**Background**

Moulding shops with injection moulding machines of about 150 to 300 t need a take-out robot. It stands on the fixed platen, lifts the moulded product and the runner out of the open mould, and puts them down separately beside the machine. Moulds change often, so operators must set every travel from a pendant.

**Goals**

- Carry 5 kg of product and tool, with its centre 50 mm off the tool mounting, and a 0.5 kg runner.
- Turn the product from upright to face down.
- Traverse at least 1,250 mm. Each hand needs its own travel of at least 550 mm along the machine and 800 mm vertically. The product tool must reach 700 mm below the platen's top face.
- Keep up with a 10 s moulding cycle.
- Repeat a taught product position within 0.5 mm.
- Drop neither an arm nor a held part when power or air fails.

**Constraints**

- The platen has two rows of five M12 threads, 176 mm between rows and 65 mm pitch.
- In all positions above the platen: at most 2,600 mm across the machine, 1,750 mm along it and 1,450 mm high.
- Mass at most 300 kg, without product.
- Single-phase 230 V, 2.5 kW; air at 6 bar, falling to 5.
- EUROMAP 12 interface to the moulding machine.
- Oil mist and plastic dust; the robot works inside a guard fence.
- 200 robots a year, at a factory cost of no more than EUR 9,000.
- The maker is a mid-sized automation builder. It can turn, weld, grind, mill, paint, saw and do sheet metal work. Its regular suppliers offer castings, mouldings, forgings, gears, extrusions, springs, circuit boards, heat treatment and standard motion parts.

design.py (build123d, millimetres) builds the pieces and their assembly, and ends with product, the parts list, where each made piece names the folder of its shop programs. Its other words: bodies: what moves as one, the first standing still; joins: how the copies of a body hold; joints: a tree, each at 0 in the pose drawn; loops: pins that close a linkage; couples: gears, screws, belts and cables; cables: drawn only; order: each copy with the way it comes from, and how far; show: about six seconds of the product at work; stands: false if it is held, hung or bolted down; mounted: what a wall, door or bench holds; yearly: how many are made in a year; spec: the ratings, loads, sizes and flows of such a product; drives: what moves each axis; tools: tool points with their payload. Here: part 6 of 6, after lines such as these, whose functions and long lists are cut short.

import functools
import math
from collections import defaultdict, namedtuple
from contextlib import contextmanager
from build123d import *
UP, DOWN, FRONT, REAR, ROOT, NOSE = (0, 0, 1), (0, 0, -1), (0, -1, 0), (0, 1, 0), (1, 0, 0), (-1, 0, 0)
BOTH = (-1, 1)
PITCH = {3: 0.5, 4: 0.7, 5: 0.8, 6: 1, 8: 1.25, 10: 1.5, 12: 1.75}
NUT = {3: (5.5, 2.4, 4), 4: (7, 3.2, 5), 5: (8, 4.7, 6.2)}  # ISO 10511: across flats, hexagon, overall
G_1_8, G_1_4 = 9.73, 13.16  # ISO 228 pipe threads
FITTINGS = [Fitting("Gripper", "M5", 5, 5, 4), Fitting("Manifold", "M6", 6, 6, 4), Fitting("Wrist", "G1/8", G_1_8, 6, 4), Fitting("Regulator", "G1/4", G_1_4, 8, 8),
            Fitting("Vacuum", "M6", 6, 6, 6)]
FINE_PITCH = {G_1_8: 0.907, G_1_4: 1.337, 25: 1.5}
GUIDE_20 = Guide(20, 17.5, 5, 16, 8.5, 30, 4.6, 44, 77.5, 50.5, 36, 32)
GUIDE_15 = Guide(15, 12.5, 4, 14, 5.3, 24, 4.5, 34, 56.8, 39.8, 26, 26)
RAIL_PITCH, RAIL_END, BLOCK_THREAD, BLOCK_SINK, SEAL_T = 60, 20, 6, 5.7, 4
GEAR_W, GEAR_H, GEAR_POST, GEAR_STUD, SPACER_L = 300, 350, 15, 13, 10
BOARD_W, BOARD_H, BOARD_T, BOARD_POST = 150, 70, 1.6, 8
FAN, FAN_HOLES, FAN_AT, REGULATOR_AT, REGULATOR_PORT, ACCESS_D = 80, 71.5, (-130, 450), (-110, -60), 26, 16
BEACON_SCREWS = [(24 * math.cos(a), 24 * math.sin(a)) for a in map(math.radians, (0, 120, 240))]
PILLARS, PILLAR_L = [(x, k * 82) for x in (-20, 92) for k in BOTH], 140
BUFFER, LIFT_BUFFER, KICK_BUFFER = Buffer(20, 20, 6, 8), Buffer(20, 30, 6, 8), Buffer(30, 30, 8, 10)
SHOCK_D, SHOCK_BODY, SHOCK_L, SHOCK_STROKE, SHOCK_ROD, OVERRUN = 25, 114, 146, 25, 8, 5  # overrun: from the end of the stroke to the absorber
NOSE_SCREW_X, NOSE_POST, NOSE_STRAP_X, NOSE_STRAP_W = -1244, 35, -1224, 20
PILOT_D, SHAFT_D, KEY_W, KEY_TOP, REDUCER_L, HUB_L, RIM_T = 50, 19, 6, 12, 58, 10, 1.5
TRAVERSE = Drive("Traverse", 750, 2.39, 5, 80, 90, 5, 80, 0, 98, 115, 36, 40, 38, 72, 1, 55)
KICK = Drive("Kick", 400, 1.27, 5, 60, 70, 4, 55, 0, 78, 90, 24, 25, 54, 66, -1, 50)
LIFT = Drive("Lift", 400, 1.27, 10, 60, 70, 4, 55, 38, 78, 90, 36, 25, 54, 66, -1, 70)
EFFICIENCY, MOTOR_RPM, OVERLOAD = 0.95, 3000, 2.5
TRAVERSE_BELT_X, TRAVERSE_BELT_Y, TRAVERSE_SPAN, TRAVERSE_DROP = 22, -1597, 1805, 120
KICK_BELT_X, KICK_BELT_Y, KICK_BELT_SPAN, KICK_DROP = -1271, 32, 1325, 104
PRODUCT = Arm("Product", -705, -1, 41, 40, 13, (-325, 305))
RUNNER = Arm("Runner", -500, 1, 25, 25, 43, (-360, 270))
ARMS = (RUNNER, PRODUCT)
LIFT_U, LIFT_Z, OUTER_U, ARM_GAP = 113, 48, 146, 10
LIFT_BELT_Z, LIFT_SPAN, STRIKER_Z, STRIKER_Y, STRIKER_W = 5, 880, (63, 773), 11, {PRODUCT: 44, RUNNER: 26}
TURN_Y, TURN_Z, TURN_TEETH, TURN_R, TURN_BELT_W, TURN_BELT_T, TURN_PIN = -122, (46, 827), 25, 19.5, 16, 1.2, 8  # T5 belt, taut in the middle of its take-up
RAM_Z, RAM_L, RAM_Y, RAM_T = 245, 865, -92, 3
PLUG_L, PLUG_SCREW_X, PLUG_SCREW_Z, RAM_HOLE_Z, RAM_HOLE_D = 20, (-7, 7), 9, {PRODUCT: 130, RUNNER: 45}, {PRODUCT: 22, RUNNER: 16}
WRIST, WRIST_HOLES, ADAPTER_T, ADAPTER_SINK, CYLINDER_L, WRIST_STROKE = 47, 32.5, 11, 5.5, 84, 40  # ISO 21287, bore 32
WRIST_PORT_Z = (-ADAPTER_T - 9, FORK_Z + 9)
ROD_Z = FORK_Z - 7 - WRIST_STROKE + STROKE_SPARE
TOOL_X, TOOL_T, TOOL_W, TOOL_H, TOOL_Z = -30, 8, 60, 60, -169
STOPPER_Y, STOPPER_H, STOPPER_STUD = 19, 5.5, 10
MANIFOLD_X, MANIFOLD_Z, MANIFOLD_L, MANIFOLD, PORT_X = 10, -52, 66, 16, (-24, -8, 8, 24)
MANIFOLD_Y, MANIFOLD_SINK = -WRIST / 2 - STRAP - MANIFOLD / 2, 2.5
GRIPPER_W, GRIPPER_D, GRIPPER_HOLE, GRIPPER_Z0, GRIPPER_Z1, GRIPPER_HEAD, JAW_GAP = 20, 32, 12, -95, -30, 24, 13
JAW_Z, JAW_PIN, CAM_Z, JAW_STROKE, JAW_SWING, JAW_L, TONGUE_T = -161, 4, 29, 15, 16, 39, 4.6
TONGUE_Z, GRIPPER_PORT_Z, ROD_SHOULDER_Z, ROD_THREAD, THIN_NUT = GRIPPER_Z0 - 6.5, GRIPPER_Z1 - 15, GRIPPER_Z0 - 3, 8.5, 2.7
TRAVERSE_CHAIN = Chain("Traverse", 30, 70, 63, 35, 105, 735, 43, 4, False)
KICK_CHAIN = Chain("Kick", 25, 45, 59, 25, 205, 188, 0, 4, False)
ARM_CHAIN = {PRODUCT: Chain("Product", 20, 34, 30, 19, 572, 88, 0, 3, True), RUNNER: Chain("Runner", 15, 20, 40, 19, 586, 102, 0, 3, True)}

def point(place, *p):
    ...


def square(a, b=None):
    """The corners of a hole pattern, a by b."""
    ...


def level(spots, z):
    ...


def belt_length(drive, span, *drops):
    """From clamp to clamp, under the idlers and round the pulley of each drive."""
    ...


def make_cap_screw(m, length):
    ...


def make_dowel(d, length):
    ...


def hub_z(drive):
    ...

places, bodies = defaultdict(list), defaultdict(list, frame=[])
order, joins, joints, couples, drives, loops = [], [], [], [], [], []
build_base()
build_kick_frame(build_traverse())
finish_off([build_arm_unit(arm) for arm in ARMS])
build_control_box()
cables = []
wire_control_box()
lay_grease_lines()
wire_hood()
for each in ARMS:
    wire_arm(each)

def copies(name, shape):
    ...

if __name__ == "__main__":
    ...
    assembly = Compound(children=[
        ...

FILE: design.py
        *copies("Cap screw M5x35, thread lock", make_cap_screw(5, 35)),  # Cap screw M5x35, thread lock
        *copies("Cap screw M5x100", make_cap_screw(5, 100)),  # Cap screw M5x100
        *copies("Cap screw M6x12, thread lock", make_cap_screw(6, 12)),  # Cap screw M6x12, thread lock
        *copies("Cap screw M6x20, thread lock", make_cap_screw(6, 20)),  # Cap screw M6x20, thread lock
        *copies("Cap screw M6x25", make_cap_screw(6, 25)),  # Cap screw M6x25
        *copies("Cap screw M6x25, thread lock", make_cap_screw(6, 25)),  # Cap screw M6x25, thread lock
        *copies("Cap screw M6x30", make_cap_screw(6, 30)),  # Cap screw M6x30
        *copies("Cap screw M6x50", make_cap_screw(6, 50)),  # Cap screw M6x50
        *copies("Cap screw M8x25", make_cap_screw(8, 25)),  # Cap screw M8x25
        *copies("Cap screw M8x50", make_cap_screw(8, 50)),  # Cap screw M8x50
        *copies("Cap screw M8x55", make_cap_screw(8, 55)),  # Cap screw M8x55
        *copies("Cap screw M8x70", make_cap_screw(8, 70)),  # Cap screw M8x70
        *copies("Cap screw M10x25, thread lock", make_cap_screw(10, 25)),  # Cap screw M10x25, thread lock
        *copies("Cap screw M10x40, thread lock", make_cap_screw(10, 40)),  # Cap screw M10x40, thread lock
        *copies("Cap screw M12x12", make_cap_screw(12, 12)),  # Cap screw M12x12
        *copies("Dowel pin 4x12", make_dowel(4, 12)),  # Dowel pin 4x12
        *copies("Dowel pin 4x16", make_dowel(4, 16)),  # Dowel pin 4x16
        *copies("Dowel pin 4x20", make_dowel(4, 20)),  # Dowel pin 4x20
        *copies("Dowel pin 6x26", make_dowel(6, 26)),  # Dowel pin 6x26
        *copies("Dowel pin 6x40", make_dowel(6, 40)),  # Dowel pin 6x40
        *copies("Dowel pin 8x32", make_dowel(8, 32)),  # Dowel pin 8x32
        *copies("Dowel pin 8x40", make_dowel(8, 40)),  # Dowel pin 8x40
    ])


# ---------------------------------------------------------------- the product

STEEL, SHEET, C45, ALUMINIUM, EXTRUDED = "mild steel S235", "steel DC01", "steel C45", "aluminium 6061-T6", "aluminium 6063-T6"
WHITE, BLACK, GREY = "#e6ebf3 paint", "#37393e paint", "#484a51 paint"
BRIGHT, SATIN, HARD, DARK = "aluminium", "#dde3ec anodised aluminium", "#747d80 anodised aluminium", "#2f3135 anodised aluminium"


def made(material, finish, *names):
    return {name: {"folder": name.lower().replace(" ", "_"), "material": material, "finish": finish} for name in names}


def bought(name, material, finish, grams=None, threads=(), **more):
    return {"bought": name, "material": material, "finish": finish, **({"grams": grams} if grams else {}), **({"threads": threads} if threads else {}), **more}


def threads(points, way, m, depth, male=False):
    """Threads that start at points on a face and run in from that way."""
    return [{"male": male, "d": m, "pitch": (PITCH | FINE_PITCH)[m], "from": p, "to": tuple(Vector(p) - Vector(way) * depth)} for p in points]


def drive_pieces(drive):
    name, big = drive.name, drive is TRAVERSE
    servo = f"AC servo motor {drive.watts} W 230 V, {drive.frame} frame, {drive.torque} N m, {MOTOR_RPM} rpm, 17-bit encoder" + (", 24 V spring brake 1.5 N m" if drive.brake else "")
    reducer = f"planetary reducer {drive.ratio}:1, flange {drive.flange}, keyed shaft {SHAFT_D}, clamp hub"
    return {
        f"{name} servo stator": bought(servo, "steel", "#3c3d40 paint", 1700 if big else 700),
        f"{name} servo {'brake and ' if drive.brake else ''}encoder": bought(servo, "aluminium", BRIGHT, 550 if drive.brake else 250 if big else 130),
        f"{name} servo rotor": bought(servo, "steel", "steel", 850 if big else 380),
        f"{name} reducer housing": bought(reducer, "aluminium", BRIGHT, 1500 if big else 750, threads(level(square(drive.circle / math.sqrt(2)), -REDUCER_L), DOWN, drive.screw, 12)),
        f"{name} reducer input": bought(reducer, "steel", "steel"),
        f"{name} reducer output": bought(reducer, "steel", "steel"),
        f"{name} pulley": bought(f"timing pulley HTD 5M, {drive.teeth} teeth, {drive.belt} mm belt, bore {SHAFT_D}, keyway", "aluminium", BRIGHT, threads=threads([(0, 16, hub_z(drive))], REAR, 4, 3.7)),
    }


def belt_pieces(drive, length, *bights):
    """A belt and its bights are one length, cut from the roll."""
    name = f"timing belt HTD 5M, {drive.belt} wide, polyurethane with steel cords, open, {length} long, for the {drive.name.lower()}"
    return {piece: bought(name, "rubber", "black rubber", flexible=True) for piece in (f"{drive.name} belt", *bights)}


def guide_pieces(guide, name, runner, *rails):
    holes = threads(level(square(guide.along, guide.across), guide.height), UP, guide.screw, BLOCK_THREAD)
    return {runner: bought(name, "bearing steel", "#55585a steel", threads=holes), **{rail: bought(name, "bearing steel", "#7d7a6c steel") for rail in rails}}


def chain_pieces(chain):
    name = f"cable carrier {chain.high} x {chain.wide}, bend radius {chain.radius}, with end brackets"
    return {f"{chain.name} {part}": bought(name, "PA6-GF30", "#26282c plastic") for part in ("cable chain", "chain end")}


def urethane_buffer(size, grams):
    stud = threads([(0, 0, 0)], UP, size.thread, size.stud, male=True)
    return bought(f"polyurethane buffer {size.d} x {size.length}, 80 Shore A, stud M{size.thread} x {size.stud}", "TPU", "black rubber", grams, stud)


def pillar(m, length, stud):
    ends = threads([(0, 0, 0)], UP, m, stud, male=True) + threads([(0, 0, length)], UP, m, 2 * m)
    return bought(f"hexagon standoff M{m} x {length}, male and female", "steel", "zinc steel", threads=ends)


RAIL_20 = "profile rail and carriage 20, standard, 17.8 kN"
WRIST_CYLINDER = f"compact air cylinder 32 x {WRIST_STROKE:g}, double acting, 6 bar, with two reed switches"
GRIPPER_CYLINDER = f"free-mount air cylinder 16 x {JAW_STROKE}, double acting, 6 bar, with reed switch"
IDLER_PULLEY = f"toothed idler pulley T5, {TURN_TEETH} teeth, on two sealed ball bearings"
BEACON = "LED beacon 24 V 2 W, red"
ABSORBER = f"hydraulic shock absorber M{SHOCK_D} x 1.5, stroke {SHOCK_STROKE}, with return spring, 136 J a cycle, 340 J in an emergency"
WALL_THREAD = threads([(0, 0, 0)], UP, 25, 10, male=True)
TOOL_PORTS = Pos(PRODUCT.x + MANIFOLD_X, RAM_Y + PRODUCT.tube / 2 + MANIFOLD_Y, RAM_Z + MANIFOLD_Z)
STANDARDS = {"Cap screw": "ISO4762", "Button screw": "ISO7380", "Dowel pin": "ISO2338"}

product = {
    "name": "Five-axis traverse take-out robot with two telescopic arms",
    "yearly": 200,
    "pieces": {
        **made(STEEL, WHITE, "Foot", "Pedestal cheek", "Pedestal web", "Wing web", "Pedestal deck", "Front beam tube", "Rear beam tube", "Nut bar", "Beam end plate",
               "Box rib", "Nose tie"),
        **made(STEEL, "ground steel", "Rail strip"),
        **made(SHEET, GREY, "End cap", "End cap cheek", "Nose cap", "Nose cheek"),
        **made(SHEET, WHITE, "Chain tray", "Box shell", "Box frame", "Box back", "Box door", "Blanking plate", "Hood", "Hood front", "Hood back", "Kick tray"),
        **made(STEEL, BLACK, "Tray hanger", "Box angle", "Limit strap", "Tow bracket", "Tow strap"),
        **made(SHEET, BLACK, "Limit dog", "Kick motor cover", "Product lift cover", "Runner lift cover", "Product chain post", "Runner chain post", "Arm flag",
               "Manifold hanger"),
        **made(STEEL, "zinc steel", "Gear plate", "Valve shelf"),
        **made("FR4", "green", "Output board"),
        **made(ALUMINIUM, DARK, "Belt seat", "Wide belt seat", "Anchor block", "Traverse motor mount", "Stage catch", "Root stop", "Inner tie plate", "Outer tie plate",
               "Front shoe", "Rear shoe", "Kick motor mount", "Product front plate", "Runner front plate", "Product rear plate", "Runner rear plate", "Product striker",
               "Runner striker", "Pulley housing", "Grip base", "Grip spacer", "Belt grip", "Tapped belt grip", "Wrist adapter", "Gripper adapter"),
        **made(STEEL, "blackened steel", "Belt cap", "Wide belt cap", "Saddle", "Product head bridge", "Runner head bridge", "Grip nut plate"),
        **made(C45, "blackened steel", "End stop", "Absorber holder", "Traverse idler axle", "Kick idler axle", "Lift idler axle", "Rod clevis", "Gripper tongue"),
        **made(ALUMINIUM, WHITE, "Kick pad"),
        **made(EXTRUDED, WHITE, "Front kick beam", "Rear kick beam"),
        **made(C45, BLACK, "Switch strap"),
        **made(EXTRUDED, SATIN, "Product first stage", "Runner first stage", "Product second stage", "Runner second stage", "Hose duct"),
        **made(ALUMINIUM, BRIGHT, "Product slide plate", "Runner slide plate", "Wrist knuckle", "Tool plate", "Tool manifold", "Gripper fork"),
        **made(ALUMINIUM, HARD, "Wrist fork"),
        **made("phosphor bronze", "bronze", "Wrist link"),
        **made(C45, "nickel", "Gripper jaw"),
        "Bright pulley housing": {"folder": "pulley_housing", "material": ALUMINIUM, "finish": SATIN},
        **made(ALUMINIUM, DARK, "Idler roller", "Wide idler roller", "Short belt seat", "Short wide belt seat"),
        **made(STEEL, "blackened steel", "Mould zone cam", "Outside zone cam", "Product foot bridge"),
        **made(STEEL, "zinc steel", "Runner foot bridge"),
        **made("phosphor bronze", "bronze", "Crosshead roller"),
        **made(STEEL, WHITE, "Nose strap", "Chain guide"),
        **drive_pieces(TRAVERSE), **drive_pieces(KICK), **drive_pieces(LIFT),
        **belt_pieces(TRAVERSE, belt_length(TRAVERSE, TRAVERSE_SPAN, TRAVERSE_DROP), "Traverse belt bight"),
        **belt_pieces(KICK, belt_length(KICK, KICK_BELT_SPAN, KICK_DROP, KICK_DROP), "Kick belt bight"),
        **belt_pieces(LIFT, " or ".join(str(belt_length(LIFT, LIFT_SPAN, LIFT_U - arm.half)) for arm in ARMS), "Product lift belt bight", "Runner lift belt bight"),
        **guide_pieces(GUIDE_20, RAIL_20, "Traverse block", "Traverse rail"),
        **guide_pieces(GUIDE_15, "profile rail and carriage 15, low, 7.8 kN", "Guide block", "Kick rail", "Long kick rail", "Long arm rail", "Arm rail"),
        **chain_pieces(TRAVERSE_CHAIN), **chain_pieces(KICK_CHAIN), **chain_pieces(ARM_CHAIN[PRODUCT]), **chain_pieces(ARM_CHAIN[RUNNER]),
        "Traverse block seal": bought(RAIL_20, "acetal (POM)", "#c23a2c plastic"),
        "Telescope belt": bought("timing belt T5, 16 wide, steel cords, open, 1685 long", "rubber", "black rubber", flexible=True),
        "Telescope pulley": bought(IDLER_PULLEY, "aluminium", BRIGHT),
        "Telescope pulley bearings": bought(IDLER_PULLEY, "bearing steel", "steel"),
        "Idler bearing inner ring": {"bought": "BEARING 6902"},
        "Idler bearing outer ring": {"bought": "BEARING 6902"},
        "Wrist cylinder": bought(WRIST_CYLINDER, "aluminium", HARD, 310, threads([(0, WRIST / 2, z) for z in WRIST_PORT_Z], REAR, G_1_8, 7)),
        "Wrist piston rod": bought(WRIST_CYLINDER, "stainless steel", "chrome", 90, threads([(0, 0, ROD_Z)], DOWN, 8, 12)),
        "Wrist bush": bought("wrapped bush 8 x 10 x 8, PTFE lined", "bronze", "bronze"),
        "Wrist pivot pin": bought("hardened and ground shaft 8 f7 x 45", "steel", "steel"),
        "Stopper bolt, thread lock": bought("stopper bolt M4 x 10 with a urethane buffer 10 x 4, 90 Shore A", "TPU", "black rubber", 3, threads([(0, 0, 0)], UP, 4, STOPPER_STUD, male=True)),
        "Gripper cylinder": bought(GRIPPER_CYLINDER, "aluminium", BRIGHT, 110, [
            *(t for z, way in ((GRIPPER_Z0, DOWN), (GRIPPER_Z1, UP)) for t in threads([(0, k * GRIPPER_HOLE, z) for k in BOTH], way, 4, 9)),
            *(t for k in BOTH for t in threads([(0, k * GRIPPER_D / 2, GRIPPER_PORT_Z)], (0, k, 0), 5, 6))]),
        "Gripper piston rod": bought(GRIPPER_CYLINDER, "stainless steel", "chrome", 18, threads([(0, 0, TONGUE_Z)], UP, 5, 5, male=True)),
        **{f"{kind.name} push-in fitting": bought(f"one-touch air fitting {kind.size} for {kind.tube} mm tube, with sealing ring and hexagon socket", "brass", "nickel",
                                                  threads=threads([(0, 0, 0)], UP, kind.thread, kind.length, male=True)) for kind in FITTINGS},
        "Grease tee": bought("grease nipple on a tee, M6, two outlets for 4 mm tube", "brass", "brass", threads=threads([(0, 0, 0)], UP, 6, 5, male=True)),
        "Grease distributor": bought("progressive grease distributor with nipple, six outlets for 4 mm tube", "aluminium", BRIGHT),
        "Lead plug": bought("keyed wire-to-wire plug and socket, 250 V 9 A", "PA6", "white plastic"),
        "Lead splitter": bought("moulded Y-splitter connector for two sensor leads, 24 V", "PA6", "black plastic"),
        "Servo drive": bought("servo amplifier 230 V, to 750 W, 5.5 A, 17 A peak, with dynamic brake and built-in regenerative resistor 60 W", "aluminium", "dark grey plastic", 900),
        "Power supply": bought("enclosed power supply 24 V 150 W, 6.5 A", "aluminium", BRIGHT, 600),
        "Controller": bought("five-axis take-out controller 24 V 10 W, with EUROMAP 12 relays", "ABS", "grey plastic", 500),
        "Breaker": bought("circuit breaker, two poles, 230 V C16", "PA6", "white plastic", 200),
        "Mains filter": bought("mains filter 250 V 16 A", "steel", "zinc steel", 220),
        "Contactor": bought("contactor 230 V 18 A, three poles and a mirror contact, coil 24 V 5 W", "PA6", "grey plastic", 330),
        "Safety relay": bought("emergency stop safety relay 24 V 3 W, two channels, feedback loop, three force-guided contacts 6 A", "PA6", "yellow plastic", 260),
        "Brake relays": bought("relay module 24 V 1 W, two contacts 6 A with varistors", "PA6", "grey plastic", 90),
        "Terminal strip": bought("terminal strip, 8 poles, 4 mm2, with earth bar", "PA6", "grey plastic", 180),
        "Valve island": bought("valve island 24 V 1 W a coil: one bistable 5/2 valve with two coils, three 5/2 with spring return, flow controls, non-return inlet", "aluminium", BRIGHT, 700),
        "Vacuum ejector": bought("vacuum ejector with normally open 24 V 1 W valve, non-return valve and filter, 30 Nl/min", "PA6", "black plastic", 110),
        "Wrist check valve": bought("double pilot-operated air check valve for 4 mm tube, with manual release", "aluminium", BRIGHT, 90),
        "Proximity switch": bought("inductive proximity switch 18 x 18 x 36, flush, range 5 mm, 24 V, NPN", "PBT-GF30", "#e88a28 plastic", 25),
        "Limit switch": bought("inductive proximity switch 18 x 18 x 36, flush, range 5 mm, 24 V, NPN, normally closed", "PBT-GF30", "black plastic", 25),
        "Vacuum switch": bought("digital vacuum switch 24 V", "ABS", "#6f7378 plastic", 30),
        "Beacon base": bought(BEACON, "ABS", "white plastic", threads=threads(level(BEACON_SCREWS, 0), DOWN, 4, 9.6)),
        "Beacon lens": bought(BEACON, "PC", "#b81f1c plastic"),
        "Mains gland": bought("cable gland M25 x 1.5, cable 9 to 17 mm, nylon", "PA6", "white plastic", threads=WALL_THREAD),
        "Round socket": bought("circular socket M25, keyed, 12 poles", "PA6", "black plastic", threads=WALL_THREAD),
        "Lock nut M25": bought("gland lock nut M25 x 1.5", "PA6", "black plastic", threads=threads([(0, 0, 5)], UP, 25, 5)),
        "Interface socket": bought("heavy-duty bulkhead socket, size 32 A, keyed, 32 contacts, for the EUROMAP 12 lead", "aluminium", "grey paint", 220),
        "Conveyor socket": bought("rectangular socket, keyed, 4 contacts, 24 V", "PA6", "black plastic"),
        "Hole plug": bought(f"snap-in blanking plug for a hole of {ACCESS_D}, nylon", "PA6", "white plastic"),
        "Entry grommet": bought("rectangular rubber grommet 60 x 34", "rubber", "black rubber"),
        **{f"{arm.name} hose bush": bought(f"snap bush grommet for a hole of {RAM_HOLE_D[arm]}, nylon", "PA6", "black plastic") for arm in ARMS},
        "Earth lug": bought("crimp ring lug DIN 46234, 5 - 2.5, tinned", "copper", "tin"),
        "Serrated lock washer": bought("serrated lock washer DIN 6798 A 5.3", "spring steel", "zinc steel"),
        "Serrated lock washer M12": bought("serrated lock washer DIN 6798 A 13", "spring steel", "zinc steel"),
        "Fan": bought("fan 80 x 25, 24 V 2 W", "PBT-GF30", "black plastic", 85),
        "Filter regulator": bought("air filter regulator G1/4 with gauge and pressure switch, 10 bar", "aluminium", "grey plastic", 320,
                                   [t for k in BOTH for t in threads([(k * 20, 0, REGULATOR_PORT)], (k, 0, 0), G_1_4, 11)]),
        "Buffer": bought("rubber buffer 20 x 20, stud M6 x 8", "rubber", "black rubber", 14, threads([(0, 0, 0)], UP, BUFFER.thread, BUFFER.stud, male=True)),
        "Lift buffer": urethane_buffer(LIFT_BUFFER, 17),
        "Kick buffer": urethane_buffer(KICK_BUFFER, 38),
        "Buffer post": pillar(KICK_BUFFER.thread, NOSE_POST, 8),

        "Shock absorber": bought(ABSORBER, "steel", "blackened steel", 270, threads([(0, 0, 0)], DOWN, SHOCK_D, SHOCK_BODY - 8, male=True)),
        "Shock absorber plunger": bought(ABSORBER, "steel", "chrome", 30),
        "Gear plate stud": pillar(5, GEAR_POST, GEAR_STUD),
        "Shelf pillar": pillar(6, PILLAR_L, 8),
        "Board post": pillar(3, BOARD_POST, 5),
        "Spacer": bought("spacer sleeve 4.3 x 10 x 10", "aluminium", BRIGHT),
        "Clinch nut": {"bought": "CLINCH M4"},
        "Idler washer": bought("plain washer 8.5 x 18 x 1.6, JIS B 1256", "steel", "zinc steel"),
        "Washer M5": {"bought": "ISO7089 M5"},
        "Washer M10": {"bought": "ISO7089 M10"},
        "Thin nut M5": {"bought": "ISO4035 M5"},
        "Tension screw, thread lock": bought("socket head cap screw M5 x 60, 8.8, threaded to the head", "steel", "blackened steel", threads=threads([(0, 0, 0)], UP, 5, 60, male=True)),
        "Rod stud, thread lock": {"bought": "ISO4026 M8x16"},
        **{f"Locking nut M{m}": {"bought": f"ISO10511 M{m}"} for m in NUT},
        "Set screw": {"bought": "ISO4026 M4x4"},
        "Set screw, thread lock": {"bought": "ISO4026 M4x5"},
        **{name: {"bought": name.split(",")[0].replace(kind, standard), "finish": "blackened steel" if kind == "Cap screw" else "steel"}
           for name in places for kind, standard in STANDARDS.items() if name.startswith(kind)},
    },
    "bodies": bodies, "joins": joins, "joints": joints, "loops": loops, "couples": couples, "drives": drives, "order": order,
    "tools": [{"on": "Tool plate-1", "at": [PRODUCT.x + TOOL_X - TOOL_T, RAM_Y + PRODUCT.tube / 2, RAM_Z + TOOL_Z], "payload_kg": 5},
              {"on": "Gripper fork-1", "at": [RUNNER.x, RAM_Y + RUNNER.tube / 2, RAM_Z + JAW_Z - 7], "payload_kg": 0.5}],
    # Supply rails
    #   230 V AC, 16 A, all in 2.5 mm2: mains lead, gland, breaker, filter; then through two contactors in series to the five amplifiers, and direct to the power supply.
    #   24 V DC, 6.5 A: power supply to the controller, the safety relay, the fan and the output board (fused at 3 A).
    #   24 V DC for the brakes, 0.6 A: through the third pole of both contactors, then through a relay for each brake, which its amplifier works.
    #   Air, set to 6 bar: filter regulator, traverse chain, valve island and ejectors under the hood. The pressure switch ends the cycle at 5 bar.
    #   Earth: from the terminal strip to a stud each on the gear plate, box and beam, door, valve shelf and both carriages;
    #     to every motor by a core of its power cable.
    # Each of the five motors has its own amplifier, with a power cable and an encoder cable through the traverse chain; those of the
    #   kicks and lifts go on through their kick chain. Two more cores in each lift's power cable feed its brake, switched on the plus side.
    # The output board under the hood switches both coils of the wrist's valve, three grip valves, two ejectors and the beacon; its signals reach the
    #   controller by the multicore cable. Without 24 V the wrist stays where it is, the grips shut and the ejectors suck; without air, check valves hold them.
    # Seven proximity switches (mould zone and home, outside zone, traverse limits, two kick homes, two arms up), two vacuum switches and three reed switches
    #   are its inputs. An arm goes down only over a zone cam; the mould may close only with both arms up or the outside zone's switch on.
    # Emergency stop: both channels of the stop button and the moulding machine's stop contact go to the safety relay. Two of its contacts feed one
    #   contactor coil each, the third stops the moulding machine, and it resets only when both mirror contacts have closed. Either contactor alone cuts
    #   the amplifiers, whose dynamic brakes stop the motors, and sets both holding brakes. The button is on the pendant, at the upper round socket
    "cables": cables,
    "show": [
        {"move": {"product lift": -400, "runner lift": -400, "grip": JAW_STROKE}, "seconds": 0.9},
        {"move": {"product kick": -150, "runner kick": 120}, "seconds": 0.4},
        {"move": {"grip": 0}, "seconds": 0.2},
        {"move": {"product kick": -30, "runner kick": 30}, "seconds": 0.4},
        {"move": {"product lift": 0, "runner lift": 0}, "seconds": 0.9},
        {"move": {"traverse": -1200, "product kick": -280, "runner kick": 200, "wrist": 90}, "seconds": 1.3},
        {"move": {"product lift": -300, "grip": JAW_STROKE}, "seconds": 0.7},
        {"move": {"product lift": 0, "grip": 0}, "seconds": 0.6},
        {"move": {"traverse": 0, "product kick": 0, "runner kick": 0, "wrist": 0}, "seconds": 1.2},
    ],
    "stands": False,  # bolted to the platen, inside the moulding cell's fence: its belts run open
    "mounted": ["Foot-1"],
    "spec": {"grams": 260000, "volts": 230, "watts": 2500,
             "flows": [{"of": "air", "bar": 6, "bore": 3.5 if x < 0 else 2.4, "in": point(TOOL_PORTS, x, 0, 12), "out": point(TOOL_PORTS, x, 0, -12)} for x in PORT_X]},
}
